Our university hospital needs a wheeled surgical navigation station for head and spine operations. Stereo cameras follow reflective markers on the instruments, positions are read against a marker frame on the patient, and a screen shows the result.

1. We need 50 a year, at a middle price, and our own technicians will service them.
2. The cameras work on markers about 2 m away. Staff set them to any height over at least 300 mm, up to 1.75 m or more, and aim them 80° to either side and 50° down.
3. A hand or wipe pressing 50 N on the camera head must not upset its calibration.
4. It carries our 32-inch monitor: 720 × 412 mm, 6 kg, VESA 100. Its height must adjust by 300 mm, and it must turn 90° to either side. It stays where it is left.
5. A work surface 0.8 to 1.0 m high holds 5 kg of keyboard, mouse and disc drive.
6. A wireless three-key foot pedal survives 1,000 N on a key and runs a year on its cells.
7. The grip for aiming the cameras bears 150 N downward; the push bar bears 250 N.
8. The base covers at most 850 × 700 mm, with its wheels turned any way. Stowed, the station passes a door 900 mm wide and 2.0 m high. It weighs at most 80 kg.
9. IEC 60601-1 applies. The station stands on a 10° slope when stowed and on 5° in any position, and takes the standard's sideways push at 1.5 m.
10. Supply is 230 V, 600 W at most, through a C14 inlet. The computer on board gives off 145 W.
11. It is wiped with disinfectant every day, and spilled liquid must not reach live parts.
12. The maker is a medical equipment workshop with machining, sheet metal, welding, printing and assembly. It can buy castings, mouldings, profiles, formed plastics, coatings, springs, electronics and standard parts.

The designer's answer:

**A tall station on a small patch of floor**

Cameras at 1.75 m, a 6 kg screen and a 700 mm base pull against each other. I estimate 70 kg (690 N), with the centre of mass 726 mm up. The rear caster stems stand 206 mm from the centreline, and a wheel trailing inward by 40 mm leaves 166 mm. The transformer, to one side in the housing, shifts the centre of mass by about 9 mm, so 157 mm remain: atan(157/726) = 12° when stowed. Both arms out to that side take about 60 of the 108 N m that hold the station up, which leaves about 5.5°.

The standard's push is a quarter of the weight, 172 N at 1.5 m. That needs a half track of 172 × 1.5/690 = 0.37 m, so a base over 1 m wide. With ballast alone, the push reaches its cap of 220 N and the station would need about 200 kg. Neither fits the brief. I keep the small base and the no-pushing sign, but once parked the station must stand on fold-out feet. With both arms out to one side these must reach 0.37 + 0.009 + 60/690 = 0.47 m from the centreline.

**One column, set back**

Separate stands for camera and screen would each need such a base. One column carries everything. It stands near the rear casters, 433 mm behind the front stems, because both arms reach forward.

The base is cast iron with 6 mm walls. Aluminium would have 38% of its mass, and the mass is wanted low. Five steel plates in its hollow add about 9 kg. The column is a 90 × 72 mm 6063 extrusion, 1,582 mm long, on four M8 screws. Its T-slots take every bracket at any height without drilling. 250 N on the push bar, 711 mm above the column's foot, pull about 1.1 kN on each of two screws 80 mm from the tipping edge.

**Lifting without motors**

Positions are read against the patient's frame, so no axis needs a drive or an encoder. A single-pivot arm would tip the screen as it rises, so each arm is a parallelogram: a folded aluminium channel over two steel link plates.

The monitor arm is 240 mm long and carries about 7.6 kg at its end: 75 N × 0.24 m = 18 N m. A counterweight at 100 mm would add 18 kg. A 530 N gas spring acts 29.7 mm from the pivot with the arm level and gives at least 15.7 N m. The camera arm is 275 mm long, needs 12 N m and has a 350 N spring. Over ±45° the springs move 42 mm of their 45 mm stroke.

Friction holds the rest, at most 3 N m. Four phenolic bushes per arm are pressed with about 1,100 N at a mean radius of 6.5 mm: 4 × 0.2 × 1,100 × 0.0065 = 5.7 N m.

**Upright joints that stay put**

Each upright joint is a 20 mm stainless spigot in two PTFE-lined bushes. Disc springs press a keyed washer onto a phenolic ring.

| Joint | Needed on a 10° slope | Held |
|---|---|---|
| Monitor swing | 7 N m | 8 N m |
| Monitor elbow | 5.8 N m | 8 N m |
| Monitor swivel | 1.5 N m | 3.5 N m |
| Camera swing | 3.5 N m | 4 N m, with clamping lever |
| Camera pan | 0.7 N m | 1.4 N m, with clamping lever |

For the monitor swing, the ring gives 0.2 × 1,520 N × 17.2 mm = 5.2 N m, and the loaded bushes add the rest. Milled stops keep the cables from winding up.

150 N on the grip, 457 mm from the camera's swing axis, plus the dead load make 88 N m. The spigot sees about 115 MPa.

**The two tilts**

The monitor hangs 4.5 N m on its tilt axis. Two friction washers under an estimated 1,100 N, at a mean radius of 10.3 mm, hold 4.5 N m at a friction of 0.2 and 7.3 at 0.32. At 0.2 nothing is left in hand, so the disc springs must press harder before this is tested.

The camera head's moment falls from 2.4 to 0.5 N m as it tilts down. A torsion spring gives 1.3 to 1.9 N m, and a lever locks what remains.

**Cameras that a wiping hand can't move**

The tracking lenses stand 676 mm apart. At 2 m, depth error is then 2,000/676 = 3 times the sideways error; a 300 mm spacing would make it 6.7 times. A wider head would soon miss the door, since this one is already 808 mm wide.

The cameras sit on one milled aluminium beam, held by three screws on a saddle. The printed shell is fixed to the saddle separately and stays 2 mm or more clear of beam and lenses. I estimate that it touches them only above 90 N.

The windows are 3 mm toughened glass, bonded into screwed faces of hard PVC. Acrylic would need alcohol-free wipes, and the brief doesn't rule alcohol out. The tracking lenses have their own infrared filters, so the glass can be clear.

**Mains, heat and spills**

A 600 VA isolating transformer feeds two medical supplies rated 400 and 120 W. Mains stays inside the housing at mid-height, behind a fused C14 inlet.

Two fans blow in through filters from below. Two more draw about 13 L/s through the computer and a duct to 84 outlets: 145 W/(1.2 × 1,005 × 0.013) = 9 K of warming. A rubber seal closes the gap round the column, and a collar laps 8 mm over the lid.

**A pedal that gets stood on**

Each key turns on a 4 mm steel pin at the heel and lands on a stop at the toe. With 1,000 N at its middle, about 590 N go to the pin. The board and cells lie in gasketed vaults, and water round the keys drains through the sole. Asleep at 10 µA the pedal uses 88 mAh a year, and 1,000 hours linked at 0.5 mA use 500 mAh. Two AA cells in series hold about 2,500 mAh.

**Making fifty a year**

- Tub and lid are vacuum-formed 3.5 mm ABS. One raised tool each is enough, and the walls have 3° and 5° of draft.
- Hubs, yokes and the arms' mounting plates are milled from 6061, without tooling.
- Head shell, pedal and air duct are printed in PA12, which gives bosses and hollows without moulds.
- Sheet parts, flat or folded, are laser-cut; the ballast plates are flame-cut, and the windows' PVC faces are milled.
- Casters, gas springs, PTFE-lined bushes, disc springs, cameras, lenses, glass windows, monitor, supplies and computer are bought.

**Cables, assembly and service**

Leads enter the column through a window inside the housing, leave it through a second window and a notch at the top, and run inside the arms' covers. Loops at the joints give them slack.

The column goes onto the base first, then ballast and casters. Slot nuts slide in from above before the housing is built. The arms are assembled on the bench and dropped into their upright joints. The gas spring's pin goes in with the arm fully up, where it needs no force. The camera head is calibrated as a unit and unplugs at two sockets. The filters come out from below when two tabs are squeezed.

**Verdict on each target**

- Volume: suited to 50 a year. Price: not costed; the parts list has to be priced before release. Service: four side screws hold the lid, but the bonded rubber collar that laps over it must bend or be peeled off, and a trial repair by the hospital's technicians is still due.
- Camera height: met, tilt axis from 1.57 to 1.96 m. The arm comes fully down only with the screen lowered or swung aside.
- Camera aim: met, 60° down and 105° sideways by the stops. With the arm level, a pod's rear boss meets the arm at about 94°. Above about 1.93 m the grip meets the arm when the head is turned 80° aside and tilted 50° down.
- Tracking at 2 m, and 50 N on the head: to be tested.
- Monitor: height met, 339 mm; turn met, 105° each way. Staying put in tilt: to be tested with the stronger disc springs.
- Work surface: height met, 889 mm in front and 905 mm behind. 5 kg: to be tested.
- Pedal: cell life met by calculation; 1,000 N, and the standard's 1,350 N on a foot control, to be tested.
- Grip, 150 N: to be tested. The arm sinks onto its lower stop, where the channel's 2.5 mm web is the least certain place: its bending has to be worked out first, and the web thickened there if it yields.
- Push bar, 250 N: its strength is to be tested. With locked wheels the station tips forward from about 158 N; when it is parked, the feet must hold it to 250 N. On the move they are folded, and a sill that stops the wheels can still tip it: to be tested.
- Base: met on its wheels, about 725 × 630 mm; missed with the feet out, 0.94 m against 700 mm. May the 700 mm apply to the folded station? Door: met, 808 mm wide and 1.80 m high.
- Mass: the first budget was 62 kg; the heavier base brings the estimate to about 70.6 kg, and feet of 9.4 kg would use up the rest of the 80 kg. To be weighed before the feet are settled.
- Slopes: stowed, met by calculation at 12°. With both arms out to one side about 5.5° against 5°, a thin margin, which the 5 kg at that edge of the work surface could use up. The feet must make up for it when parked: to be tested.
- Sideways push: missed without the feet, about 72 N stowed and (108 − 60)/1.5 = 32 N with both arms out to one side, against 172 N. It carries the sign and is moved with its arms folded.
- Supply: met. Computer 145 W, fans 8 W, monitor 45 W and camera head 19 W come to 217 W of the 600 W; the disc drive and the supplies' losses fit in the rest.
- Heat: 9 K only if the fans reach 13 L/s, which is to be measured.
- IEC 60601-1 beyond stability: not shown. The supports' safety factors have to be worked out, and leakage current, insulation, earthing and the pedal's sealing to IPX6 tested.
- Cleaning and spills: to be tested. The glass windows and their PVC faces stand alcohol; whether the glass stands a blow is to be tested too.

One more weak spot: with both arms out to one side, I estimate that a sideways pull of 27 N on the grip can lift a wheel, while the head tilts at 22 N. At 0.47 m the feet would raise the 27 N to about 145 N.

**Next**

The model below has no fold-out feet and no sign yet; all three steps here hold up its release.

1. Work out the feet's reach fore and aft and their mass, 9 kg at most, then test tipping and braking.
2. Settle the width with the hospital.
3. Try the windows, their bond and their faces against its disinfectants, and the glass under the standard's steel ball.

design.py (build123d, millimetres) builds the pieces and their assembly, and ends with product, the parts list, where each made piece names the folder of its shop programs. Its other words: bodies: what moves as one, the first standing still; joins: how the copies of a body hold; joints: a tree, each at 0 in the pose drawn; stops: copies that meet at the end of a range; loops: pins that close a linkage; springs: their two ends; cables: drawn only; order: each copy with the way it comes from, and how far; show: about six seconds of the product at work; beside: lies by the product; carries: the load of its use; yearly: how many are made in a year; spec: the ratings, loads, sizes and flows of such a product; drives: what moves each axis; tools: tool points with their payload. Part 1 of 5:

FILE: design.py
"""Optical surgical navigation station on one column. The cart looks toward -x."""
import functools
import math

from build123d import *


CAMERA_SWING, CAMERA_LIFT, CAMERA_PAN, CAMERA_TILT = 0, 38.5, 0, -10
MONITOR_SWING, MONITOR_ELBOW, MONITOR_LIFT, MONITOR_SWIVEL, MONITOR_TILT = -45, 60, 42, -14, -5
SWING_RANGE, SWIVEL_RANGE, LIFT_RANGE = 90, 105, 45  # each way
CAMERA_TILT_RANGE, MONITOR_TILT_RANGE = (-60, 15), (-75, 90)

# ---- Standard sizes
PITCH = {3: 0.5, 4: 0.7, 5: 0.8, 6: 1, 8: 1.25, 12: 1.75}
CLEAR = {3: 3.4, 4: 4.5, 5: 5.5, 6: 6.6, 8: 9}
CLINCH = {4: (5.4, 7.9, 2), 6: (8.7, 11, 4)}  # hole, body, height
INSERT_L, PILOT_D, LEAD_IN = 6, 2.3, 0.5
SUNK_HEAD = 2.24  # of a countersunk screw, in diameters; ISO 10642

# ---- Casters
WHEEL_D, WHEEL_W, TRAIL, CASTER_H, HOOD_W, STEM_L = 125, 32, 40, 150, 52, 20
LOCK_PIVOT, LOCK_ANGLE, CASTER_TURN = (-58, 132), 12, -20
FRONT_CASTER, REAR_CASTER = (-433, 210), (85, 206)
CASTERS = [(x, side * y) for x, y in (FRONT_CASTER, REAR_CASTER) for side in (-1, 1)]

# ---- Base; heights from its underside. It is iron, so that the cart stands at 10 degrees, and at 5 with both arms out to one side
# Like every tall cart on so small a footprint it carries the no-pushing sign of IEC 60601-1 above the push bar; signs are left off
BASE_H, TIP_H, BASE_WALL, BASE_ROOF, BASE_DRAFT, BASE_EDGE = 58, 44, 6, 11, 3, 15
FRONT_ROOT, REAR_ROOT, LEG_TIP_W, LEG_ROOT_W, TIP_OVER, TIP_STEP = (-112, 62), (-12, 70), 46, 58, 23, 52
BASE_FRONT, BASE_REAR = -146, 64
HUMP_H, HUMP_BLEND, HUMP_FOOT, HUMP_TOP = 142, 6, (-124, -47, 62), (-88, -50, 38)  # front, rear, half width
SEAT_DEPTH, SEAT_PLAY, PAD_Z, PAD_X, PAD_Y, PAD_SPOT = 2, 0.3, 40, 48, 41, 18
BALLAST_SEAT, CENTRE_WEIGHT_T, LEG_WEIGHT_T, BALLAST_THREAD, CASTER_THREAD, BOSS_D, RIB_T = 30, 40, 30, 17, 24, 18, 6
CENTRE_WEIGHT, CENTRE_SCREWS = (-128, 34, 52), [(x, y) for x in (-112, 0) for y in (-40, 40)]
LEG_WEIGHT_W, FRONT_WEIGHT, REAR_WEIGHT, WEIGHT_INSET = 28, (76, 300), (70, 150), 18  # from the caster

# ---- Column, with 8 mm slots for M6 slot nuts
COLUMN_X, COLUMN_Y, COLUMN_R, COLUMN_WALL, COLUMN_TOP = 90, 72, 12, 3, 1788
COLUMN_Z, FACE = CASTER_H + BASE_H - SEAT_DEPTH, COLUMN_X / 2
SLOT_Y, SLOT_W, SLOT_LIP, CHAMBER_W, CHAMBER_H, SLOT_WALL = 14, 8.2, 3, 14, 7, 2.5
PORT_X, PORT_Y, PORT_D, PORT_SLIT = 35, 28, 6.8, 3.4
PORTS = [(i * PORT_X, j * PORT_Y) for i in (-1, 1) for j in (-1, 1)]
COLUMN_THREADS = (26, 18)  # their depth at foot and head
CABLE_WINDOWS, CABLE_WINDOW, CABLE_WAY_DEPTH = (876, 1107), (24, 28, 8), 15  # a moulded DisplayPort plug passes
CABLE_NOTCH_Z, CABLE_NOTCH_W, GROMMET_BORE = 1780, 11, 9  # open toward the cap
STRIP_W, STRIP_T, STRIP_BARB = 46, 1.5, 0.4
STRIPS = {"Lower strip": (CASTER_H + HUMP_H, 732), "Middle strip": (907, 1091), "Upper strip": (1271, 1699)}
CAP_H, CAP_EDGE = 5, 2
PUSH_Z, PUSH_REACH, PUSH_D, PUSH_WALL, PUSH_L, PLUG_L = 917, 62, 22, 2, 200, 12
HOLDER_W, HOLDER_PLATE, HOLDER_SCREW_Z, HOLDER_ARM, HOLDER_R = 44, (8, 62), 23, 16, 15
HOLDER_BORE, PLUG_BORE = PUSH_D + 0.2, 18.3
HOOK_Z, HOOK_REACH, HOOK_H, HOOK_T = 606, 58, 42, 8
HOOK_PLATE, HOOK_SCREW_Z = (-44, 12), -26

# ---- Upright joints: a spigot in two flanged bushes, with a friction brake, and a stop in an arc groove
# At a friction of 0.2 on the brake ring and 0.05 in the bushes, the monitor's swing and elbow hold 8 N m; a slope of 10 degrees asks 7 at full reach.
HUB_D, SOCKET_H, RING_H, RECESS_D, RECESS_TOP = 46, 34, 20, 39, 24
SPIGOT_D, SPIGOT_SEAT, SPIGOT_PRESS, SPIGOT_PLAY, SPIGOT_THREAD = 20, 17, 0.06, 0.06, 20
BUSH_D, BUSH_L, FLANGE_D, FLANGE_T = 23, 10, 30, 1.5
STOP_R, STOP_W, STOP_ARC, STOP_H, GROOVE_W, GROOVE_H = 18.5, 5, 20, 8, 5.6, 7
BEHIND, AHEAD, FLATS, FLATS_L, FLATS_PLAY = 0, 180, 14, 4.5, 0.2
THRUST_D, THRUST_T, TAKE_UP, BRAKE_D, BRAKE_BORE, BRAKE_T = 38, 4, 0.5, RECESS_D - 0.2, FLANGE_D + 0.4, 2
DISC_H = {"Camera disc spring": 1.3, "Disc spring": 1.2, "Twin disc spring": 2.1}  # as fitted: 280, 760 and 1520 N
SMALL_DISC_H = 1.6  # as fitted: 1420 N from two nested
SWING_X, PLATE_T, PLATE_W, PLATE_GROOVE, LUG_SCREW = -90, 12, 60, 2, (12, -13)
LUG_COUNTERBORE = (15, 5)
CAMERA_LUG_Z, CAMERA_PLATE = 1754, (-54, 18)  # the plate's ends from the lug's top
MONITOR_LUG_Z, MONITOR_PLATE = 1206, (-82, 64)
PLATE_SCREW_Z = {CAMERA_PLATE: (-46, 10), MONITOR_PLATE: (-62, 26)}
LUG_NECK = -SWING_X - FACE - PLATE_T + PLATE_GROOVE
LINK_L, LINK_H, LINK_HUB_H, LINK_ELBOW_H, LINK_EDGE, LINK_RUN_OUT, LINK_PILOT = 80, 37, 47, 57, 10, 25, 4
JOINT_CAP_D, JOINT_CAP_H, JOINT_CAP_SEAT = 28, 12, (16, 5)

# ---- Lifting arms: a channel over two link plates, with a gas spring between
# A folded channel's width scatters by 0.46: it goes over its bushes with 0.5 of play, and 320 of the disc springs' 1420 N draw its walls in.
MONITOR_GAS, CAMERA_GAS = 530, 350  # newtons, extended
CAMERA_ARM, MONITOR_ARM, MONITOR_TAIL, TAIL_DEPTH, TAIL_CAP = 275, 240, 108, 22, 9
ARM_W, ARM_T, ARM_TOP, ARM_BOTTOM, ARM_OVER, ARM_CORNER = 46, 2.5, 14, 35, 10, 6
ARM_HEEL = 25  # the camera's channel is cut back at its root, so that it passes the lug's neck when it is lowered and swung aside
PIN_D, PIN_PLAY, PIN_GAP, PIN_HEAD_D, PIN_HEAD_T, PIN_SHORT = 8, 0.04, 30, 12, 1.5, 0.2
PIN_KEY, PIN_SOCKET, PIN_SOCKET_L, PIN_PILOT_L = 4, 4.06, 4, 5.5  # a hexagon key of 4 holds a pin while its screw is turned
CAMERA_PIN, MONITOR_PIN, HEAD_PIN = (-34, 28), (-22, 85), (60, 21)  # the upper pin from each hub's axis
TONGUE_W, ROOF_R, ROOF_REACH, FORK_W, FORK_FRONT, FORK_BACK = 24, 12, 22, 12, 8, 9
PIN_BUSH_D, PIN_BUSH_FLANGE, FRICTION_D, FRICTION_SEAT, FRICTION_BORE, FRICTION_PLAY = 10, (15, 1), 18, 9, 8.05, 0.25
LINK_PLATE_T, LINK_PLATE_W, LINK_EYE_D = 4, 12, 18
CLIP_D, CLIP_T, CLIP_GROOVE = 7, 0.9, 1  # DIN 6799
SPRING_PIN, SPRING_TUBE, SPRING_ROD, SPRING_EYE, ANCHOR_EYE = (152, -8), (18, 14, 102), (8, 108), (14, 10), (16, 10.1)
SPACER_D, SPACER_BORE, SPACER_SEAT, SPACER_PRESS = 12, 8.2, 4.5, 0.09
COVER_T, COVER_BOTTOM, COVER_TOP, COVER_PLAY, COVER_SCREW_Z, COVER_SLOT = 2.5, 42, 23, 0.25, -29, (40, 16)
COVER_FRONT, COVER_REAR = 34, {CAMERA_ARM: 52, MONITOR_ARM: 72}  # from the pins; on the lower stop the cables still pass between cover and root
ARM_INSIDE, WEB = ARM_W - 2 * ARM_T, ARM_TOP - ARM_T
COVER_W = ARM_INSIDE - 2 * COVER_PLAY

# ---- Tilt joints
TILT_DISC_T, MONITOR_DISC_H = 0.7, 1.6  # as fitted
BALANCE_WIRE, BALANCE_D, BALANCE_PITCH, BALANCE_TURNS, BALANCE_BEND, BALANCE_LEG = 2.6, 31, 3, 9, 5.5, 6
BALANCE_PRELOAD = 170  # degrees, as it sits; at 8.8 N mm a degree it gives 1.3 N m on the upper stop and 1.9 on the lower
CUP_D, CUP_BORE, CUP_ARBOR, CUP_DEPTH, CUP_END, CUP_EAR, CUP_SCREWS, CUP_SEAT = 39, 36, 25, 32, 2, 30, [(-23, -14), (-23, 14)], (7.5, 8)
TILT_BOLT, BOLT_HEAD, BOLT_THREAD, CAMERA_STOP_L = 65, (13, 5.3), 22, 55  # ISO 4014 M8
YOKE_REACH, TILT_Z, NOSE_W, BARREL_R, TILT_STOP, STOP_D = 60, 4, 30, 16, (20, 6), 5
BLOCK_W, BLOCK_FACE, BLOCK_PLATE, BLOCK_H, EAR_R, FRICTION_T = 50, 37, 7, 44, 25, 1.5
BLOCK_SCREWS, BLOCK_DOWELS, DOWEL_D = [(y, z) for y in (-10, 10) for z in (-14, 14)], [(0, -14), (0, 14)], 4
TILT_BORE, DOWEL_BORE, STOP_BORE, CHEEK = 8.2, DOWEL_D + 0.05, STOP_D + 0.05, NOSE_W / 2 + FRICTION_T + 0.05
CHEEK_NECK, CHEEK_NECK_T, FRICTION_WASHER_D, FRICTION_WASHER_BORE = (-28, -16), 2.5, 30, 8.4
VESA_T, VESA_SIZE = 6, 116
VESA_100, VESA_75 = ([(i * a / 2, j * a / 2) for i in (-1, 1) for j in (-1, 1)] for a in (100, 75))
MONITOR_W, MONITOR_H, MONITOR_EDGE, MONITOR_DEPTH, BEZEL, CHIN_H = 720, 412, 21, 46, 12, 19

# ---- Camera head; x from the tilt axis, z from the optical axis
BAR_FRONT, BAR_REAR, BAR_TOP, BAR_BOTTOM, BAR_CHAMFER, SHELL_T = -111, -48, 35, -33, 10, 2.5
LENS_Y, POD_FRONT, TOE_IN, POD_TAPER, POD_BOSS = 338, -143, 5, 3, (74, 68, 56)
POD = [(-74, 0, 8), (-40, -53, 10), (66, -53, 30), (66, 53, 30), (-40, 53, 10)]  # outward, up, radius
POD_WINDOW_D, NOSE_WINDOW_D, WINDOW_PLAY = 84, 44, 0.15
WINDOW_T, WINDOW_RIM, WINDOW_LEDGE, LAMP_DEPTH, BULKHEAD = 3, 3, 7, 10.5, 13
POD_SCREWS, NOSE_FACE_SCREWS = [(-63, 0), (-35, -44), (51, -38), (51, 38), (-35, 44)], [(-28, 26), (-19, -23), (19, -23), (28, 26)]
BAFFLE_D, BAFFLE_T = 50, 8
LAMP_D, LAMP_BORE, LAMP_SCREW_R, LAMP_R, BOARD_T = 82, 36, 34, 29, 1.6
LAMP_SCREWS = [(LAMP_SCREW_R * math.cos(math.radians(a)), LAMP_SCREW_R * math.sin(math.radians(a))) for a in (45, 135, 225, 315)]
LAMP_PLUG = (0, 26)
NOSE_HALF, NOSE_FRONT, NOSE_TOP, NOSE_BOTTOM, NOSE_HEEL = 44, -117, 37, -57, (-17, -38)
NOSE_FACE = [(-34, 32, 3), (-34, -14, 4), (-20, -30, 4), (20, -30, 4), (34, -14, 4), (34, 32, 3)]
COVER_SCREWS, BOSS_OFFSET = [(x, y) for x in (-26, 30) for y in (-41, 41)], 6  # on the back of a pod: outward, up
BEAM_X, BEAM_Z, BEAM_HALF, BEAM_RIB, BEAM_FLOOR, BEAM_GAP = (-98, -53), (-27.5, -11), 367, 5, 4, 2
BEAM_POCKETS = [(44, 96), (102, 152), (166, 220), (234, 304)]
WING_PLAY, TAB_IN, TAB_SCREW_Y, NOSE_SCREWS = 0.3, 25, 33, [(-14, 28), (14, 28)]
FRONT_TAB, FRONT_TAB_Z, FRONT_TAB_SCREWS = (4, 90), (-29.5, 21), (-23, 15)  # thickness and outer end; lower and upper edge; heights
REAR_TAB, REAR_TAB_Z, REAR_TAB_SCREWS = (6, 112), (-27, 31), (-21, 25)
CAMERA_BODY, CAMERA_L, CAMERA_SETBACK, LENS_D, LENS_L, SHORT_LENS_L, GLASS_D = 29, 42, 47, 30, 39, 21, 22
CAMERA_SCREWS, CAMERA_COUNTERBORE, CAMERA_SEAT, RECORDER_FRONT, RECORDER_L = [(8, -9), (8, 9), (26, 0)], (6.5, 5), CAMERA_BODY + 0.1, -92, 30
USB_Z, USB_TONGUE, ANGLED_PLUG = -4, (12.3, 2, 5), (12, 28, 9)  # USB 3 Micro-B
SADDLE_HALF, SADDLE_T, SHELF_T, SADDLE_SCREWS = 41, 8, 12, [(-90, -26), (-90, 26), (-60, 26)]
SADDLE_FRONT, POST_X = -BLOCK_FACE - SADDLE_T, (BAR_FRONT + FRONT_TAB[0], BEAM_X[0] - BEAM_GAP)
SOCKET_PLATE, SOCKET_PLATE_SCREWS, SOCKET_WAY = (46, 28, 2), [(-17, 0), (17, 0)], 24  # the way passes the socket's nut
HEAD_SOCKET, TRIGGER_AT, TRIGGER_SIZE, SPACER_H = (84, 4), (-76, 193), (40, 76), 5
TRIGGER_SCREWS, TRIGGER_PLUGS, MOUNT_HOLE = [(0, -34), (0, 34)], [(12, -24), (-8, -24), (-8, -15), (-8, 15), (-8, 24), (10, 24)], 3.2
HANDLE_X, GRIP_Z, GRIP_D, GRIP_L, STRAP_W, STRAP_T, STRAP_R, STRAP_TOP, STRAP_TAB = -28, -129, 22, 232, 22, 4, 5, 40, 20
STRAP_SCREWS = (-18, 18)

# ---- Housing; heights from the underside of the tub
TUB_Z, TUB_H, SKIN_T, TUB_DRAFT, TUB_EDGE = 733, 126, 3.5, 3, 9
TUB_REAR, TUB_CORNER, TUB_BOW, TUB_HALF, TUB_R, BOW_R = 9, -337, -407, 262, 18, 760  # at the rim
STEP_H, STEP_BACK, STEP_EDGE, CHIN_TOP, CHIN_BOTTOM = 36, 13, 7, 98, 78
KEEL_HALF, KEEL_H, KEEL_SLOPE, KEEL_EDGE = 168, 8, 20, 6
LID_Z, LID_DRAFT, LID_GAP, DESK_Z, DECK_Z, RAMP_X, RAMP_R, LID_EDGE = 110, 5, 1, 156, 172, (-208, -172), 30, 12
BEAD_W, BEAD_H, BEAD_RUN, ARCH_X, ARCH_SLOPE, NOTCH_PLAY = 2, 7, 6, -345, 14, 2
SEAL_GAP, SEAL_SQUEEZE, SEAL_T, SEAL_END = 3, 0.5, 5, 6
COLLAR_W, COLLAR_T, DECK_END = 11, 2, -2  # the deck is flat as far back as its end
LEDGE_W, LEDGE_T, LEDGE_COVE, LEDGE_WALL, LEDGE_FRONT, LEDGE_PLAY, LEDGE_WAY, LEDGE_SCREW_Z = 22, 4, 16, 4, 8, 0.3, (25, 160), 140
SIDE_SCREWS, SIDE_SCREW_Z, TAB_W, TAB_T = (-263, -60), 101, 24, 8
BUTTON_Y, BUTTON_Z, BUTTON_D, BUTTON_DISH, DISH_FLOOR = 172, 56, 19, (36, 4), 1
TRAY_Z, TRAY_T, TRAY_R, TRAY_X, TRAY_HALF, TRAY_LIP = 16.5, 4, 5, (-306, -17), 245, 28
BRACKET_T, BRACKET_Y, BRACKET_H, BRACKET_END, BRACKET_FOOT, BRACKET_R = 4, 42, 89, -290, 28, 4
BRACKET_RELIEF, BRACKET_TOE = 6, 4
BRACKET_SCREW_Z, FOOT_SCREWS = (46, 100), [(x, y) for x in (-270, -175, -80) for y in (-60, 60)]
TUB_SCREWS = [(x, y) for x in (-294, -192, -90) for y in (-232, 232)]
KEEL_SCREWS, KEEL_BLOCK_W, KEEL_BLOCK_FRONT, LIP_SCREW_Y, LIP_SCREW_Z = [(-329, -130), (-329, 130)], 24, 7, 6.5, 37
FANS, FAN_SIZE, FAN_H, FAN_PITCH, FAN_HOLE = [(-255, -113), (-255, 113)], 80, 25, 71.5, 4.4
FILTER, FILTER_T, GRILLE_T, GRILLE_WALL, GRILLE_PLAY, GRILLE_BARB, GRILLE_TAB, VENT_W, VENT_STEP = 84, 10, 2, 1.5, 0.3, 0.6, 6, 7, 9.5
# The two fans on the tray blow in. Two in the computer's case draw 13 L/s through it and a duct to the outlets, so that its 145 W warm the air by 9 K
OUTLET_D, OUTLETS = 9, [(-63 - 12 * i, 45 + 12 * j) for i in range(14) for j in range(6)]
CASE_FANS, CASE_FAN_H, CASE_FAN_SCREW, DUCT_SIZE, DUCT_T, DUCT_GAP = [(-38, 34), (48, 34)], 15, 6, 83, 2, 1.5  # from the mainboard
TRANSFORMER_AT, TRANSFORMER_D, TRANSFORMER_H = (-128, 152), 150, 70
MAINBOARD_AT, MAINBOARD_SIZE, STANDOFF_H = (-126, -136), 170, 7  # mini-ITX, its ports toward the front
MAINBOARD_HOLES, CARD_Y, CARD_SCREW = [(74.8, 78.7), (52, -78.8), (-80.1, 78.7), (-80.1, -78.8)], 77, (87, 67)  # mini-ITX, from above, with the ports at +x
PC_X, PC_Y, PC_TOP, PC_T, PC_PORTS, PC_FOOT_H = (-103, 87), (-91, 101), 78, 0.8, (-66, 50, 32), 21  # from the mainboard
PC_FEET, PC_COVER_SCREWS = [(x, y) for x in (-70, 62) for y in (-50, 64)], [(-97, -85), (-97, 95)]
UNITS = {"Computer supply": ((-150, 0), 0, (150, 41, 81)), "Auxiliary supply": ((-250, 192), 0, (76.2, 50.8, 30)),  # Flex ATX; 3 x 2 inch
         "Fuse block": ((-250, 232), 0, (40, 20, 26)), "Terminal block": ((-268, 0), 90, (48, 26, 22))}  # place, turn, size
UNIT_EAR, UNIT_EAR_T = 7, 1.5
DISK_SCREW, DISK, DISK_Z = (38, 52), (80, 22, 0.8), 4  # M.2 2280, on the mainboard
RECEIVERS = (-34, -56)
EARTH_STUDS, PANEL_EARTH, COLUMN_EARTH_Z, LUG_T, LOCK_T = [(-32, 226), (-32, 206)], (26.5, -14), 850, 1, {4: 0.5, 6: 0.7}
PANEL_AT, PANEL, PANEL_T, PORT_WINDOW, PORT_SWEEP = (112, 72), (132, 56), 2, (68, 42), (18, 50)  # the window is swept by a disc
INLET_AT, INLET, SOCKETS, SOCKET_D = (-26, 0), (46, 28), [(14, 0), (39, 0)], 16  # IEC 60320 C14
PANEL_SCREWS = [(i * (PANEL[0] / 2 - 7), j * (PANEL[1] / 2 - 7)) for i in (-1, 1) for j in (-1, 1)]
KEYBOARD_AT, KEYBOARD, MOUSE_AT, MOUSE, DRIVE_AT, DRIVE = (-280, 66), (139, 288), (-262, -148), (92, 60, 32), (-94, 138), (140, 140, 14)
DRIVE_FOOT_H = 2

# ---- Pedal; it stands on the floor ahead of the cart
PEDAL_AT, PEDAL_TURN, PEDAL_HALF, PEDAL_FRONT, PEDAL_REAR, PEDAL_WAIST = (-735, -22), 3, 189, -84, 76, 9
FOOT_H, SOLE_T, CASE_TOP, CASE_EDGE, KEY_PITCH = 3, 4, 26, 9, 128
KEY, KEY_X, KEY_BOTTOM, KEY_TOP, KEY_GAP, KEY_R = (118, 92), 5, 19.5, 47, 1, 16
KEY_TREAD = (72, 58, 0.8)
KEY_PIVOT, KEY_PIN_D, KEY_PIN_L, KEY_ANGLE, KEY_TAB = (44, 24), 4, 93, 3, (20, 6)
KEY_RIB, KEY_RIB_Z, KEY_CROSS_RIBS = (13, 16), 24, (-21, 14)  # they carry a standing foot to the stop and the pin
KEY_SPRING_X, KEY_SPRING, KEY_SPRING_FREE = -8, (16, 1.5, 30), 42
RADIO_SIZE, RADIO_Z, RADIO_SCREWS, RADIO_PLUG = (20, 300), 7.4, (-144, -52, 52, 144), (0, 64)
RADIO_HOLE, RADIO_PILOT, LEAD_WAY, BOX_WALL = 2.5, 1.7, (14, 14.5, 20.5), 1.4  # the lead's way: width, floor, ceiling
MAGNET_X, MAGNET_Z, MAGNET = -38, 18.6, (8, 3)  # 23 mT at the Hall switch with the key up, 83 mT with it down
VAULT_CEILING, VAULT_TOP, BOARD_COVER, BOARD_SEAL_T, BOARD_SEAL_GAP = 12, 13.8, (37, 317, 2), 1.5, 1
BOARD_COVER_SCREWS = [(x, 50 * k) for x in (-14.5, 14.5) for k in range(-3, 4)]
DRAIN_D, DRAINS = 8, [(x, y) for x in (-68, 18) for y in (-20, 20)]  # under each key
CELL_BOX_AT, CELL_BOX, CELL_BOX_TOP, BUNG_L = (27, 64), (60, 32), 21.8, 3
HATCH, HATCH_SCREWS = (76, 58, 2), [(x, y) for x in (-30, 0, 30) for y in (-24.5, 24.5)]
GASKET_W, GASKET_T, GASKET_GROOVE = 4, 3, 2  # the hatch lands on the sole, and squeezes the foam by a third
CASE_SCREWS = [(x, y) for x in (-36, 30) for y in (-180, 180)] + [(-64, -64), (-64, 64), (62, -64)]
PEDAL_FEET = [(x, y) for x in (-68, 60) for y in (-173, 0, 173)]

X, Y, Z = Vector(1, 0, 0), Vector(0, 1, 0), Vector(0, 0, 1)
CUT, KEEP = Mode.SUBTRACT, Mode.INTERSECT
SIN45 = math.sin(math.radians(45))


# ---------------------------------------------------------------- features
def tan(angle):
    return math.tan(math.radians(angle))


def polar(radius, angle):
    return radius * math.cos(math.radians(angle)), radius * math.sin(math.radians(angle))


def outline(corners, inset=0):
    """A face through corners (x, y) or (x, y, radius), drawn in by inset."""
    corners = [(Vector(c[0], c[1]), c[2] if len(c) > 2 else 0) for c in corners]
    if sum(a[0].cross(b[0]).Z for a, b in zip(corners, corners[1:] + corners[:1])) < 0:
        corners.reverse()
    runs = []
    for k, (at, radius) in enumerate(corners):
        come, go = (at - corners[k - 1][0]).normalized(), (corners[(k + 1) % len(corners)][0] - at).normalized()
        turn, inward = math.atan2(come.cross(go).Z, come.dot(go)), Z.cross(come + go).normalized()
        at, side = at + inward * (inset / math.cos(turn / 2)), math.copysign(1, turn)
        radius = max(radius - side * inset, 0.5) if radius else 0
        reach, rise = radius * abs(math.tan(turn / 2)), radius * (1 / math.cos(turn / 2) - 1)
        runs.append((at - come * reach, at + inward * (side * rise), at + go * reach))
    edges = []
    for (a, mid, b), (following, _, _) in zip(runs, runs[1:] + runs[:1]):
        edges += [Edge.make_three_point_arc(a, mid, b)] if (a - b).length > 1e-6 else []
        edges += [Edge.make_line(b, following)] if (b - following).length > 1e-6 else []
    return Face(Wire(edges))


def oblong(x0, x1, y0, y1, radius=0):
    return [(x0, y0, radius), (x1, y0, radius), (x1, y1, radius), (x0, y1, radius)]


def centred(length, width, radius=0, at=(0, 0)):
    return oblong(at[0] - length / 2, at[0] + length / 2, at[1] - width / 2, at[1] + width / 2, radius)


def both_sides(half):
    """The corners of one half, completed by their mirror image in y."""
    return half + [(c[0], -c[1], *c[2:]) for c in reversed(half) if c[1]]


def upright(corners, z0, z1, mode=Mode.ADD, inset=0, on=Plane.XY):
    extrude(on.offset(z0) * outline(corners, inset), z1 - z0, dir=on.z_dir, mode=mode)


def across(corners, y0, y1, mode=Mode.ADD, inset=0):
    """A side view (x, z), extruded along y."""
    upright(corners, -y1, -y0, mode, inset, Plane.XZ)


def along(corners, x0, x1, mode=Mode.ADD, inset=0):
    """A front view (y, z), extruded along x."""
    upright(corners, x0, x1, mode, inset, Plane.YZ)


def drafted(corners, z0, z1, inset0, inset1):
    """A solid whose outline is drawn in by inset0 at z0 and by inset1 at z1."""
    taper = math.degrees(math.atan2(inset1 - inset0, z1 - z0))
    return Solid.extrude_taper(Pos(0, 0, z0) * outline(corners, inset0), Z * (z1 - z0), taper)


def rounds(d, points, way, length, mode=Mode.ADD):
    add([Solid.make_cylinder(d / 2, length, Plane(p, z_dir=way)) for p in points], mode=mode)


def holes(d, points, way, depth):
    rounds(d, points, way, depth, CUT)


def cones(d0, d1, points, way, length, mode=Mode.ADD):
    add([Solid.make_cone(d0 / 2, d1 / 2, length, Plane(p, z_dir=way)) for p in points], mode=mode)


def hexagon(flats, on, length, mode=Mode.ADD):
    with BuildSketch(on, mode=Mode.PRIVATE) as section:
        RegularPolygon(flats / 2, 6, major_radius=False)
    extrude(section.sketch, length, mode=mode)


def lead_ins(d, points, way):
    cones(d + 2 * LEAD_IN, d, points, way, LEAD_IN, CUT)


def tapped(size, points, way, depth):
    """Blind threads, drilled three pitches deeper."""
    holes(size, points, way, depth)
    holes(tap_drill(size), points, way, depth + 3 * PITCH[size])


def tap_drill(size):
    return round(size - PITCH[size] + 0.001, 1)


def turned(profile, mode=Mode.ADD):
    """A profile (radius, z), revolved about z."""
    revolve(Plane.XZ * outline(profile), Axis.Z, mode=mode)


def level(points, z):
    return [(p[0], p[1], z) for p in points]


def shifted(points, by):
    return [(p[0] + by[0], p[1] + by[1], *p[2:]) for p in points]


def top_edges(shape):
    return shape.edges().group_by(Axis.Z)[-1]


def bottom_edges(shape):
    return shape.edges().group_by(Axis.Z)[0]


# ---------------------------------------------------------------- base
def leg(caster, root):
    """The plane of a leg: its origin on the caster's stem, x toward the middle of the base."""
    return Plane((*caster, 0), x_dir=Vector(root[0], math.copysign(root[1], caster[1])) - Vector(caster), z_dir=Z)


def weight_screws(start, end):
    return [(start + WEIGHT_INSET, 0), (end - WEIGHT_INSET, 0)]


LEGS = [leg(c, FRONT_ROOT if c[0] < 0 else REAR_ROOT) for c in CASTERS]
WEIGHTS = [FRONT_WEIGHT if c[0] < 0 else REAR_WEIGHT for c in CASTERS]
LEG_SCREWS = [tuple(on.from_local_coords(p))[:2] for on, ends in zip(LEGS, WEIGHTS) for p in weight_screws(*ends)]


def leg_length(on):
    root = FRONT_ROOT if on.origin.X < 0 else REAR_ROOT
    return math.hypot(root[0] - on.origin.X, root[1] - abs(on.origin.Y))


def leg_width(on, x):
    return LEG_TIP_W + (LEG_ROOT_W - LEG_TIP_W) * (x + TIP_OVER) / (leg_length(on) + TIP_OVER)


def base_plan(start, corner):
    """Four tapering legs round a waisted middle; each leg begins at start from its stem."""
    def flank(on, side):
        return [tuple(on.from_local_coords((x, side * leg_width(on, x) / 2)))[:2] for x in (start, leg_length(on))]

    def at(line, k, value):
        t = (value - line[0][k]) / (line[1][k] - line[0][k])
        return [a + (b - a) * t for a, b in zip(*line)]

    fore_in, fore_out, aft_out, aft_in = flank(LEGS[1], -1), flank(LEGS[1], 1), flank(LEGS[3], -1), flank(LEGS[3], 1)
    gaps = [at(fore_out, 1, y)[0] - at(aft_out, 1, y)[0] for y in (0, 1)]
    waist = at(fore_out, 1, gaps[0] / (gaps[0] - gaps[1]))
    return both_sides([(*at(fore_in, 0, BASE_FRONT), 30), (*fore_in[0], corner), (*fore_out[0], corner), (*waist, 60), (*aft_out[0], corner), (*aft_in[0], corner), (*at(aft_in, 0, BASE_REAR), 14)])


def hump(z0):
    """The buttress in front of the column."""
    with BuildPart() as part:
        sections = []
        for z in (z0, HUMP_H):
            front, rear, half = (a + (b - a) * (z - BASE_H) / (HUMP_H - BASE_H) for a, b in zip(HUMP_FOOT, HUMP_TOP))
            sections.append(Pos(0, 0, z) * outline(oblong(front, rear, -half, half, 14)))
        loft(sections, ruled=True)
        fillet(top_edges(part), 10)
    return part.part


@functools.cache
def base_body():
    lean = tan(BASE_DRAFT)
    with BuildPart() as tips:
        for on in LEGS:
            half = leg_width(on, TIP_STEP + 25) / 2
            add(on * drafted([(-TIP_OVER, LEG_TIP_W / 2, 13), (-TIP_OVER, -LEG_TIP_W / 2, 13), (TIP_STEP + 25, -half), (TIP_STEP + 25, half)], 0, TIP_H, 0, lean * TIP_H))
        fillet(top_edges(tips), 5)
    with BuildPart() as crown:
        add(drafted(base_plan(TIP_STEP - 14, 20), 0, BASE_H, 0, lean * BASE_H))
        fillet(top_edges(crown), BASE_EDGE)
    with BuildPart() as part:
        add([tips.part, crown.part, hump(BASE_H - 5)])
        deck = part.faces().filter_by(Axis.Z).filter_by_position(Axis.Z, BASE_H - 0.01, BASE_H + 0.01)
        fillet(deck.edges().filter_by(lambda e: HUMP_FOOT[0] - 1 < e.center().X < HUMP_FOOT[1] + 1 and abs(e.center().Y) < HUMP_FOOT[2] + 0.5), HUMP_BLEND)
    return part.part


def base_mouth():
    return base_plan(TIP_OVER - BASE_WALL, 13)


def rooted(solid):
    """A rib, boss or pad with the fillet in which it meets the roof of the base."""
    size, roof = solid.bounding_box(), BASE_H - BASE_ROOF
    with BuildPart() as part:
        add(solid)
        upright(oblong(size.min.X, size.max.X, size.min.Y, size.max.Y), roof, BASE_H + 1, inset=-5)
        fillet(part.faces().filter_by(Axis.Z).filter_by_position(Axis.Z, roof - 0.01, roof + 0.01)[0].inner_wires()[0].edges(), 3)
    return part.part


def base_room(stock=0):
    """The hollow under the base, less its ribs and bosses; stock lengthens the bosses."""
    lean, roof, seat = tan(BASE_DRAFT), BASE_H - BASE_ROOF, BALLAST_SEAT
    with BuildPart() as room:
        add(drafted(base_mouth(), 0, TIP_H - BASE_ROOF, BASE_WALL, BASE_WALL + lean * (TIP_H - BASE_ROOF)))
        fillet(top_edges(room), 3)
        with BuildPart() as vault:
            add(drafted(base_plan(TIP_STEP - 12, 17), TIP_H - BASE_ROOF - 4, roof, BASE_WALL + 2.5, BASE_WALL + 7))
            fillet(top_edges(vault), 3)
        add(rooted(drafted(oblong(-PAD_X, BASE_REAR + 10, -PAD_Y, PAD_Y, 10), PAD_Z - 2, BASE_H, 0, -1)), mode=CUT)
        boss = rooted(Solid.make_cone(BOSS_D / 2 - stock / 20, BOSS_D / 2 + 1.4, BASE_H - seat + stock, Plane.XY.offset(seat - stock)))
        for spot in [Pos(*at) for at in CENTRE_SCREWS] + [Location(on) * Pos(*at) for on, ends in zip(LEGS, WEIGHTS) for at in weight_screws(*ends)]:
            add(spot * boss, mode=CUT)
        rib = rooted(drafted(centred(RIB_T, LEG_ROOT_W + 10, 1), seat + 3, BASE_H, 0, -1))
        for on, (a, b) in zip(LEGS, WEIGHTS):
            for x in (a + WEIGHT_INSET, (a + b) / 2, b - WEIGHT_INSET)[:: 1 if b - a > 100 else 2]:
                add(on * (Pos(x, 0) * rib), mode=CUT)
    return room.part


def make_base():
    with BuildPart() as part:
        add(base_body())
        add(base_room(), mode=CUT)
        upright(centred(COLUMN_X, COLUMN_Y, COLUMN_R), BASE_H - SEAT_DEPTH, BASE_H + HUMP_BLEND, CUT, -SEAT_PLAY)
        holes(CLEAR[8], level(PORTS, PAD_Z), Z, BASE_H - PAD_Z)
        holes(PAD_SPOT, level(PORTS, PAD_Z), -Z, 3)
        tapped(12, level(CASTERS, 0), Z, CASTER_THREAD)
        tapped(6, level(CENTRE_SCREWS + LEG_SCREWS, BALLAST_SEAT), Z, BALLAST_THREAD)
    return part.part


def make_centre_weight():
    front, rear, half = CENTRE_WEIGHT
    with BuildPart() as part:
        upright(oblong(front, rear, -half, half, 10), 0, CENTRE_WEIGHT_T)
        holes(CLEAR[6], level(CENTRE_SCREWS, 0), Z, CENTRE_WEIGHT_T)
    return part.part


def leg_weight(start, end):
    with BuildPart() as part:
        upright(oblong(start, end, -LEG_WEIGHT_W / 2, LEG_WEIGHT_W / 2, 5), 0, LEG_WEIGHT_T)
        holes(CLEAR[6], level(weight_screws(start, end), 0), Z, LEG_WEIGHT_T)
    return part.part


def make_front_weight():
    return leg_weight(*FRONT_WEIGHT)


def make_rear_weight():
    return leg_weight(*REAR_WEIGHT)


# ---------------------------------------------------------------- casters (bought)
AXLE = Vector(-TRAIL, 0, WHEEL_D / 2)


def make_caster_stem():
    with BuildPart() as part:
        turned([(0, 130), (12, 130), (12, 134), (9, 134), (9, 145), (20, 145), (20, CASTER_H), (6, CASTER_H), (6, CASTER_H + STEM_L), (0, CASTER_H + STEM_L)])
    return part.part


def make_caster_hood():
    half = HOOD_W / 2
    with BuildPart() as part:
        with BuildSketch(Plane.XZ) as side:
            with Locations((AXLE.X, AXLE.Z)):
                Circle(54)
            add(outline([(-66, 100), (-66, 134, 10), (12, 134), (12, 62)]))
            fillet(side.vertices().filter_by(lambda v: v.X < -60 and 100 < v.Y < 120), 12)
        extrude(amount=half, both=True)
        fillet(part.edges().filter_by(lambda e: abs(abs(e.center().Y) - half) < 0.01), 7)
        turned([(0, 72), (22, 72), (27, 84), (27, 143, 9), (20, 145), (0, 145)])
        across(oblong(-56, -10, 125, 143, 3), -13, 13)
        holes(WHEEL_D + 4, [AXLE - Y * (WHEEL_W / 2 + 1)], Y, WHEEL_W + 2)
        across(oblong(-80, -48, 100, 150), -10.5, 10.5, CUT)
        turned([(0, 129.9), (12.1, 129.9), (12.1, 134.1), (9.1, 134.1), (9.1, 146), (0, 146)], CUT)
        rounds(12, [AXLE - Y * half], Y, HOOD_W)
        rounds(5, [(LOCK_PIVOT[0], -12, LOCK_PIVOT[1])], Y, 24)
    return part.part


def make_caster_cap():
    with BuildPart() as part:
        turned([(0, 0), (20, 0), (19, 1.5), (14, 1.5), (13, 0.8), (11, 0.8), (8, 3), (0, 3.5)])
    return part.part


def make_caster_rivet():
    with BuildPart() as part:
        turned([(0, 0), (6, 0), (5, 1.2), (0, 1.5)])
    return part.part


def make_caster_wheel():
    with BuildPart() as part:
        rounds(WHEEL_D - 20, [(0, -WHEEL_W / 2, 0)], Y, WHEEL_W)
        rounds(24, [(0, -WHEEL_W / 2 - 0.9, 0)], Y, WHEEL_W + 1.8)
        holes(12.1, [(0, -WHEEL_W, 0)], Y, 2 * WHEEL_W)
    return part.part


def make_caster_tyre():
    with BuildPart() as part:
        rounds(WHEEL_D, [(0, -WHEEL_W / 2, 0)], Y, WHEEL_W)
        fillet(part.edges().filter_by(GeomType.CIRCLE), 8)
        holes(WHEEL_D - 20, [(0, -WHEEL_W, 0)], Y, 2 * WHEEL_W)
    return part.part


def make_caster_lever():
    """The two-step foot lever that locks wheel and swivel."""
    with BuildPart() as part:
        across([(-52, 127, 1), (-52, 139, 3), (-66, 144, 3), (-81, 144, 1), (-81, 140.5, 1), (-72, 140, 1.5), (-72, 136, 1.5), (-87, 136, 1), (-87, 132.5, 1), (-80, 131, 1), (-95, 126, 3), (-101, 108, 2), (-95, 105, 2), (-82, 121, 8), (-68, 126, 8)], -10, 10)
        across([(-84, 129, 2), (-96, 126, 3), (-102, 108, 2), (-96, 106, 2), (-84, 121, 2)], -16, 16)
        holes(5.1, [(LOCK_PIVOT[0], -12, LOCK_PIVOT[1])], Y, 24)
    return part.part


# ---------------------------------------------------------------- column
def t_slot():
    """An 8 mm slot that opens toward +x, its mouth on x = 0."""
    return both_sides([(1, SLOT_W / 2), (-SLOT_LIP, SLOT_W / 2), (-SLOT_LIP, CHAMBER_W / 2, 0.5), (-SLOT_LIP - CHAMBER_H, CHAMBER_W / 2, 0.5)])


SLOTS = [Location((i * FACE, j * SLOT_Y), 90 - 90 * i) for i in (-1, 1) for j in (-1, 1)] + [Location((0, j * COLUMN_Y / 2), 90 * j) for j in (-1, 1)]


def column_section():
    x, y, deep, wide = FACE - COLUMN_WALL, COLUMN_Y / 2 - COLUMN_WALL, SLOT_LIP + CHAMBER_H + SLOT_WALL, CHAMBER_W / 2 + SLOT_WALL
    slit = PORT_SLIT / 2
    quarter = [(x, SLOT_Y - wide, 1), (FACE - deep, SLOT_Y - wide, 2), (FACE - deep, PORT_Y - 6, 1), (PORT_X - 6, PORT_Y - 6, 1), (PORT_X - 6, PORT_Y - slit, 0.5), (PORT_X, PORT_Y - slit), (PORT_X, PORT_Y + slit),
               (PORT_X - 6, PORT_Y + slit, 0.5), (PORT_X - 6, y, 1), (wide, y, 1), (wide, COLUMN_Y / 2 - deep, 2)]
    with BuildSketch() as section:
        RectangleRounded(COLUMN_X, COLUMN_Y, COLUMN_R)
        with Locations(*SLOTS):
            add(outline(t_slot()), mode=CUT)
        add(outline(both_sides(quarter + [(-c[0], *c[1:]) for c in reversed(quarter)])), mode=CUT)
        with Locations(*PORTS):
            Circle(PORT_D / 2, mode=CUT)
    return section.sketch


def cable_ways():
    """Two windows in the column's front, and a notch at its head."""
    half = CABLE_NOTCH_W / 2
    return [centred(*CABLE_WINDOW, (0, z - COLUMN_Z)) for z in CABLE_WINDOWS] + [oblong(-half, half, CABLE_NOTCH_Z - COLUMN_Z - half, COLUMN_TOP - COLUMN_Z + CABLE_NOTCH_W, half)]


def make_column():
    length = COLUMN_TOP - COLUMN_Z
    with BuildPart() as part:
        extrude(column_section(), length)
        holes(8, level(PORTS, 0), Z, COLUMN_THREADS[0])
        holes(8, level(PORTS[::3], length), -Z, COLUMN_THREADS[1])
        for opening in cable_ways():
            along(opening, -FACE, CABLE_WAY_DEPTH - FACE, CUT)
    return part.part


def strip_section():
    """Covers both front slots; its two barbed legs snap behind the outer lips."""
    leg_y = SLOT_Y + SLOT_W / 2
    return both_sides([(-STRIP_T, STRIP_W / 2, 0.6), (0, STRIP_W / 2, 0.4), (0, leg_y - 0.1), (SLOT_LIP, leg_y - 0.1), (SLOT_LIP, leg_y + STRIP_BARB), (SLOT_LIP + 2.5, leg_y - 0.4), (SLOT_LIP + 2.5, leg_y - 1.4), (0, leg_y - 1.4, 0.5)])


def strip(z0, z1):
    with BuildPart() as part:
        upright(strip_section(), 0, z1 - z0)
    return part.part


def make_lower_strip():
    return strip(*STRIPS["Lower strip"])


def make_middle_strip():
    return strip(*STRIPS["Middle strip"])


def make_upper_strip():
    return strip(*STRIPS["Upper strip"])


def make_column_cap():
    with BuildPart() as part:
        upright(centred(COLUMN_X, COLUMN_Y, COLUMN_R), 0, CAP_H)
        fillet(top_edges(part), CAP_EDGE)
        holes(CLEAR[8], level(PORTS[::3], 0), Z, CAP_H)
    return part.part


def make_push_holder():
    thick, high = HOLDER_PLATE
    with BuildPart() as part:
        with BuildSketch(Plane.XZ) as side:
            add(outline(oblong(0, thick, -high / 2, high / 2, 1)))
            add(outline(oblong(1, PUSH_REACH, -HOLDER_ARM / 2, HOLDER_ARM / 2)))
            with Locations((PUSH_REACH, 0)):
                Circle(HOLDER_R)
            fillet(side.vertices().filter_by(lambda v: abs(abs(v.Y) - HOLDER_ARM / 2) < 0.01), 6.5)
        extrude(amount=HOLDER_W / 2, both=True)
        holes(HOLDER_BORE, [(PUSH_REACH, -HOLDER_W / 2, 0)], Y, HOLDER_W)
        holes(CLEAR[6], [(0, i * SLOT_Y, j * HOLDER_SCREW_Z) for i in (-1, 1) for j in (-1, 1)], X, thick)
        holes(4, [(PUSH_REACH, 0, 0)], X, HOLDER_R)
    return part.part


def make_push_bar():
    with BuildPart() as part:
        with BuildSketch():
            Circle(PUSH_D / 2)
            Circle(PUSH_D / 2 - PUSH_WALL, mode=CUT)
        extrude(amount=PUSH_L / 2, both=True)
        for side in (-1, 1):
            holes(PLUG_BORE, [(0, 0, side * PUSH_L / 2)], Z * -side, PLUG_L + 2)
    return part.part


def bar_plug_profile():
    bore = PLUG_BORE / 2 + 0.04
    return [(0, PLUG_L), (PUSH_D / 2, PLUG_L, 5), (PUSH_D / 2, 0), (bore, 0), (bore, -PLUG_L + 1), (bore - 0.5, -PLUG_L), (0, -PLUG_L)]


def make_bar_plug():
    with BuildPart() as part:
        turned(bar_plug_profile())
    return part.part


def make_cord_hook():
    with BuildPart() as part:
        low, high = HOOK_PLATE
        across([(0, low, 1), (HOOK_T, low, 2), (HOOK_T, -HOOK_T, 6.5), (HOOK_REACH, -HOOK_T, 16), (HOOK_REACH + 4, HOOK_H, 3), (HOOK_REACH + 4 - HOOK_T, HOOK_H, 3), (HOOK_REACH - HOOK_T, 0, 9), (HOOK_T, 0, 6.5), (HOOK_T, high, 2), (0, high, 1)], -HOLDER_W / 2, HOLDER_W / 2)
        holes(CLEAR[6], [(0, i * SLOT_Y, HOOK_SCREW_Z) for i in (-1, 1)], X, HOOK_T)
    return part.part


# ---------------------------------------------------------------- upright joints
def arc_slot(middle, each_way, width):
    with BuildSketch() as slot:
        with BuildLine(mode=Mode.PRIVATE) as path:
            CenterArc((0, 0), STOP_R, middle - each_way, 2 * each_way)
        SlotArc(path.edges()[0], width)
    return slot.sketch


def socket(x, top, bottom, stop_at=BEHIND):
    """The lower half of an upright joint: bush seat, recess for the friction stack, and the stop, which stands up from the solid."""
    holes(BUSH_D, [(x, 0, top)], -Z, top - bottom)
    lead_ins(BUSH_D, [(x, 0, top)], -Z)
    holes(RECESS_D, [(x, 0, bottom)], Z, top - bottom - RECESS_TOP)
    extrude(Pos(x, 0, top) * arc_slot(stop_at, STOP_ARC, STOP_W), STOP_H, dir=Z)


def spigot_seat(travel, stop_at=BEHIND):
    """The upper half of an upright joint, on z = 0; the ends of its groove meet the stop at the ends of the travel."""
    holes(SPIGOT_D, [(0, 0, 0)], Z, SPIGOT_SEAT)
    lead_ins(SPIGOT_D, [(0, 0, 0)], Z)
    extrude(arc_slot(stop_at, travel + STOP_ARC - math.degrees((GROOVE_W - STOP_W) / 2 / STOP_R), GROOVE_W), GROOVE_H, dir=Z, mode=CUT)


def hub_plan(reach, width):
    """A hub's round, with an arm of that width out to x = reach."""
    with BuildSketch() as plan:
        Circle(HUB_D / 2)
        with Locations((reach / 2, 0)):
            Rectangle(abs(reach), width)
        if width < HUB_D:
            fillet(plan.vertices().filter_by(lambda v: abs(abs(v.Y) - width / 2) < 0.01 and abs(v.X) < HUB_D / 2), 6.5)
    return plan.sketch


SPIGOT_END = -(FLANGE_T + RECESS_TOP + BRAKE_T + THRUST_T - TAKE_UP)


def spigot_profile():
    seat, journal = (SPIGOT_D + SPIGOT_PRESS) / 2, (SPIGOT_D - SPIGOT_PLAY) / 2
    return [(0, SPIGOT_END), (journal - LEAD_IN, SPIGOT_END), (journal, SPIGOT_END + LEAD_IN), (journal, 0), (seat, 0.5), (seat, SPIGOT_SEAT - 1.5), (seat - LEAD_IN, SPIGOT_SEAT), (0, SPIGOT_SEAT)]


def make_spigot():
    with BuildPart() as part:
        turned(spigot_profile())
        holes(8, [(0, 0, SPIGOT_END)], Z, SPIGOT_THREAD)
        holes(tap_drill(8), [(0, 0, SPIGOT_END)], Z, SPIGOT_SEAT - SPIGOT_END)
        for side in (-1, 1):
            upright(oblong(-SPIGOT_D, SPIGOT_D, side * FLATS / 2, side * SPIGOT_D), SPIGOT_END, SPIGOT_END + FLATS_L, CUT)
    return part.part

def make_thrust_washer():
    """It sits on the spigot's flats, so that the joint slips on the brake ring and never under the screw's head."""
    with BuildPart() as part:
        with BuildSketch(mode=Mode.PRIVATE) as opening:
            Circle((SPIGOT_D + FLATS_PLAY) / 2)
            Rectangle(THRUST_D, FLATS + FLATS_PLAY, mode=KEEP)
        with BuildSketch():
            Circle(THRUST_D / 2)
            add(opening.sketch, mode=CUT)
        extrude(amount=THRUST_T)
    return part.part


def make_brake_ring():
    """Bonded into the socket's recess, it stands proud of the lower bush's flange, so that the thrust washer rubs on it alone."""
    return ring(BRAKE_D, BRAKE_BORE, BRAKE_T)


def make_lug():
    with BuildPart() as part:
        extrude(hub_plan(LUG_NECK, HUB_D), SOCKET_H, dir=-Z)
        socket(0, 0, -SOCKET_H)
        tapped(8, [(LUG_NECK, side * LUG_SCREW[0], LUG_SCREW[1]) for side in (-1, 1)], -X, 17)
    return part.part


def plate_screws(ends):
    return [(side * SLOT_Y, z) for z in PLATE_SCREW_Z[ends] for side in (-1, 1)]


def lug_groove():
    return centred(PLATE_W + 16, SOCKET_H + 0.2, 0, (0, -SOCKET_H / 2))


def wall_plate(ends):
    """Lies on the column's front; a cross groove locates the lug."""
    with BuildPart() as part:
        along(oblong(-PLATE_W / 2, PLATE_W / 2, *ends, 4), -PLATE_T, 0)
        along(lug_groove(), -PLATE_T, PLATE_GROOVE - PLATE_T, CUT)
        lug_screws = [(0, side * LUG_SCREW[0], LUG_SCREW[1]) for side in (-1, 1)]
        holes(CLEAR[8], lug_screws, -X, PLATE_T)
        holes(LUG_COUNTERBORE[0], lug_screws, -X, LUG_COUNTERBORE[1])
        holes(CLEAR[6], [(0, y, z) for y, z in plate_screws(ends)], -X, PLATE_T)
    return part.part


def make_camera_plate():
    return wall_plate(CAMERA_PLATE)


def make_monitor_plate():
    return wall_plate(MONITOR_PLATE)


def edge_round(length):
    """What a corner-rounding cutter takes off an edge that runs along -x, run-outs included; the metal lies toward -y and -z."""
    pilot, r = LINK_PILOT / 2, LINK_EDGE
    profile = [(0, -r), (pilot, -r), (pilot, 0, r), (pilot + r, 0), (pilot + r, 1), (0, 1)]
    with BuildPart() as cutter:
        turned(profile)
    with BuildPart() as part:
        along([(pilot - c[0], *c[1:]) for c in profile], -length, 0)
        add([Pos(x, pilot, 0) * cutter.part for x in (0, -length)])
    return part.part


def make_monitor_link():
    with BuildPart() as part:
        with BuildSketch():
            with Locations((-LINK_L / 2, 0)):
                SlotCenterToCenter(LINK_L, HUB_D)
        extrude(amount=LINK_H)
        cutter = Pos(-LINK_RUN_OUT, HUB_D / 2, LINK_H) * edge_round(LINK_L - 2 * LINK_RUN_OUT)
        for solid in (cutter, cutter.mirror(Plane.XY.offset(LINK_H / 2))):
            add([solid, solid.mirror(Plane.XZ)], mode=CUT)
        rounds(HUB_D, [(0, 0, LINK_H)], Z, LINK_HUB_H - LINK_H)
        rounds(HUB_D, [(-LINK_L, 0, LINK_H)], Z, LINK_ELBOW_H - LINK_H)
        spigot_seat(SWING_RANGE)
        socket(-LINK_L, LINK_ELBOW_H, 0)
        holes(JOINT_CAP_SEAT[0], [(0, 0, LINK_HUB_H)], -Z, LINK_HUB_H)  # lets the spigot be driven out
    return part.part


def joint_cap_profile():
    plug, depth = JOINT_CAP_SEAT[0] / 2 + 0.04, 2 * JOINT_CAP_SEAT[1]
    return [(0, JOINT_CAP_H), (JOINT_CAP_D / 2, JOINT_CAP_H, 2), (JOINT_CAP_D / 2, 0), (plug, 0), (plug, 1 - depth), (plug - LEAD_IN, -depth), (0, -depth)]


def make_joint_cap():
    with BuildPart() as part:
        turned(joint_cap_profile())
    return part.part


# ---------------------------------------------------------------- lifting arms
def roof(pin, toward):
    """The top of a hub's tongue, which ends in a 45 degree flat on the arm's side: the channel's web lands on it at the end of the lift."""
    stop, back = WEB / SIN45, (WEB - 0.5) / SIN45
    corners = [((stop - back) / 2, (stop + back) / 2, ROOF_R), (ROOF_REACH, stop - ROOF_REACH, 2), (ROOF_REACH, -16, 3), (11, -PIN_GAP - 10, 8)]
    return [(pin[0] + toward * x, pin[1] + z, r) for x, z, r in corners]


def roof_back(pin, toward, z):
    """Where the roof's other slope comes down to the height z."""
    return pin[0] - toward * ((WEB - 0.5) / SIN45 + pin[1] - z), z


def pin_holes(pin):
    holes(PIN_BUSH_D, [(pin[0], -TONGUE_W / 2, pin[1])], Y, TONGUE_W)
    holes(PIN_D, [(pin[0], -TONGUE_W / 2, pin[1] - PIN_GAP)], Y, TONGUE_W)


def fork_slots(pin):
    """The room for the gas spring's rod, then for its eye: lower end, upper end and floor of each."""
    low = pin[1] - PIN_GAP - 19
    return [(low, pin[1] + 20, pin[0] - FORK_FRONT), (low, pin[1] - 11, pin[0] + FORK_BACK - 1)]


def spring_fork(pin):
    for low, high, floor in fork_slots(pin):
        along(oblong(-FORK_W / 2, FORK_W / 2, low, high, FORK_W / 2), pin[0] - ROOF_REACH - 1, floor, CUT)


def make_camera_root():
    back, low = -HUB_D / 2 - 1, CAMERA_PIN[1] - PIN_GAP - 10
    with BuildPart() as part:
        across([(HUB_D, 0), (HUB_D, RING_H), (*roof_back(CAMERA_PIN, -1, RING_H), 6.5), *roof(CAMERA_PIN, -1), (back, low, 4), (back, 0)], -HUB_D, HUB_D)
        extrude(hub_plan(-70, TONGUE_W), 50, both=True, mode=KEEP)
        spigot_seat(SWING_RANGE)
        pin_holes(CAMERA_PIN)
        spring_fork(CAMERA_PIN)
    return part.part


def make_monitor_root():
    foot, shoulder = 13, roof_back(MONITOR_PIN, -1, 0)[0]
    with BuildPart() as part:
        across([(foot + 6, RING_H - 1), (foot + 6, RING_H), (foot, RING_H, 5.5), (foot, shoulder - foot, 10), *roof(MONITOR_PIN, -1), (-foot, RING_H + 14, 6), (-foot, RING_H, 5.5), (-foot - 6, RING_H), (-foot - 6, RING_H - 1)], -TONGUE_W / 2, TONGUE_W / 2)
        rounds(HUB_D, [(0, 0, 0)], Z, RING_H)
        spigot_seat(SWING_RANGE)
        pin_holes(MONITOR_PIN)
        spring_fork(MONITOR_PIN)
    return part.part


def make_head_hub():
    with BuildPart() as part:
        across([(-HUB_D, -SOCKET_H), (-HUB_D, 0), (*roof_back(HEAD_PIN, 1, 0), 6.5), *roof(HEAD_PIN, 1), (HEAD_PIN[0] - 15, -SOCKET_H, 10)], -HUB_D, HUB_D)
        extrude(hub_plan(90, TONGUE_W), 50, both=True, mode=KEEP)
        socket(0, 0, -SOCKET_H, AHEAD)
        pin_holes(HEAD_PIN)
    return part.part


def channel_side(length, tail):
    """One wall of an arm's channel, from the top of its web; the root pin is the origin."""
    front = [(-length - ARM_OVER, ARM_TOP), (-length - ARM_OVER, -8, 6), (-length + ARM_CORNER, -ARM_BOTTOM, 6)]
    if tail:
        return front + [(-ARM_CORNER - 8, -ARM_BOTTOM, 6), (ARM_OVER, -TAIL_DEPTH, 6), (tail, -TAIL_DEPTH, 1), (tail, ARM_TOP)]
    return front + [(-ARM_HEEL, -ARM_BOTTOM, 6), (ARM_OVER, -8, 6), (ARM_OVER, ARM_TOP)]


def cover_span(length):
    return COVER_FRONT - length, -COVER_REAR[length]


def cover_screws(length):
    front, rear = cover_span(length)
    return [(x, COVER_SCREW_Z) for x in (front + 10, (front + rear) / 2, rear - 10)]


def channel_pins(length):
    return [(0, 0), (-length, 0), (-SPRING_PIN[0], SPRING_PIN[1])]


def u_section(width, back, tips, thick, radius):
    """A folded U: its back on z = back, its legs out to z = tips."""
    inner = back + math.copysign(thick, tips - back)
    return [(side * y, z, r) for side, run in ((1, 1), (-1, -1)) for y, z, r in [(width / 2, back, radius + thick), (width / 2, tips, 0), (width / 2 - thick, tips, 0), (width / 2 - thick, inner, radius)][::run]]


TAIL_SCREW = (MONITOR_TAIL - 9, -8)


def channel(length, tail=0):
    with BuildPart() as part:
        along(u_section(ARM_W, ARM_TOP, -ARM_BOTTOM, ARM_T, ARM_T), -length - ARM_OVER, tail or ARM_OVER)
        across(channel_side(length, tail), -ARM_W, ARM_W, KEEP)
        holes(PIN_D, [(x, -ARM_W, z) for x, z in channel_pins(length)], Y, 2 * ARM_W)
        holes(CLEAR[3], [(x, -ARM_W, z) for x, z in cover_screws(length) + [TAIL_SCREW] * bool(tail)], Y, 2 * ARM_W)
    return part.part


def make_camera_channel():
    return channel(CAMERA_ARM)


def make_monitor_channel():
    return channel(MONITOR_ARM, MONITOR_TAIL)


def make_tail_cap():
    with BuildPart() as part:
        along(oblong(-ARM_W / 2, ARM_W / 2, -TAIL_DEPTH, ARM_TOP, 2 * ARM_T), 0, TAIL_CAP)
        fillet(part.edges().group_by(Axis.X)[-1], 3)
        along(oblong(-ARM_INSIDE / 2, ARM_INSIDE / 2, -TAIL_DEPTH + 6, WEB - 0.3, ARM_T + 0.5), -15, 0)
        along(oblong(-11, 11, -TAIL_DEPTH + 9, WEB - 3, 2), -15, TAIL_CAP - 3, CUT)
        holes(PILOT_D, [(TAIL_SCREW[0] - MONITOR_TAIL, -ARM_W, TAIL_SCREW[1])], Y, 2 * ARM_W)
    return part.part


def cover_slot(length):
    return cover_span(length)[0] + 8 + COVER_SLOT[0] / 2
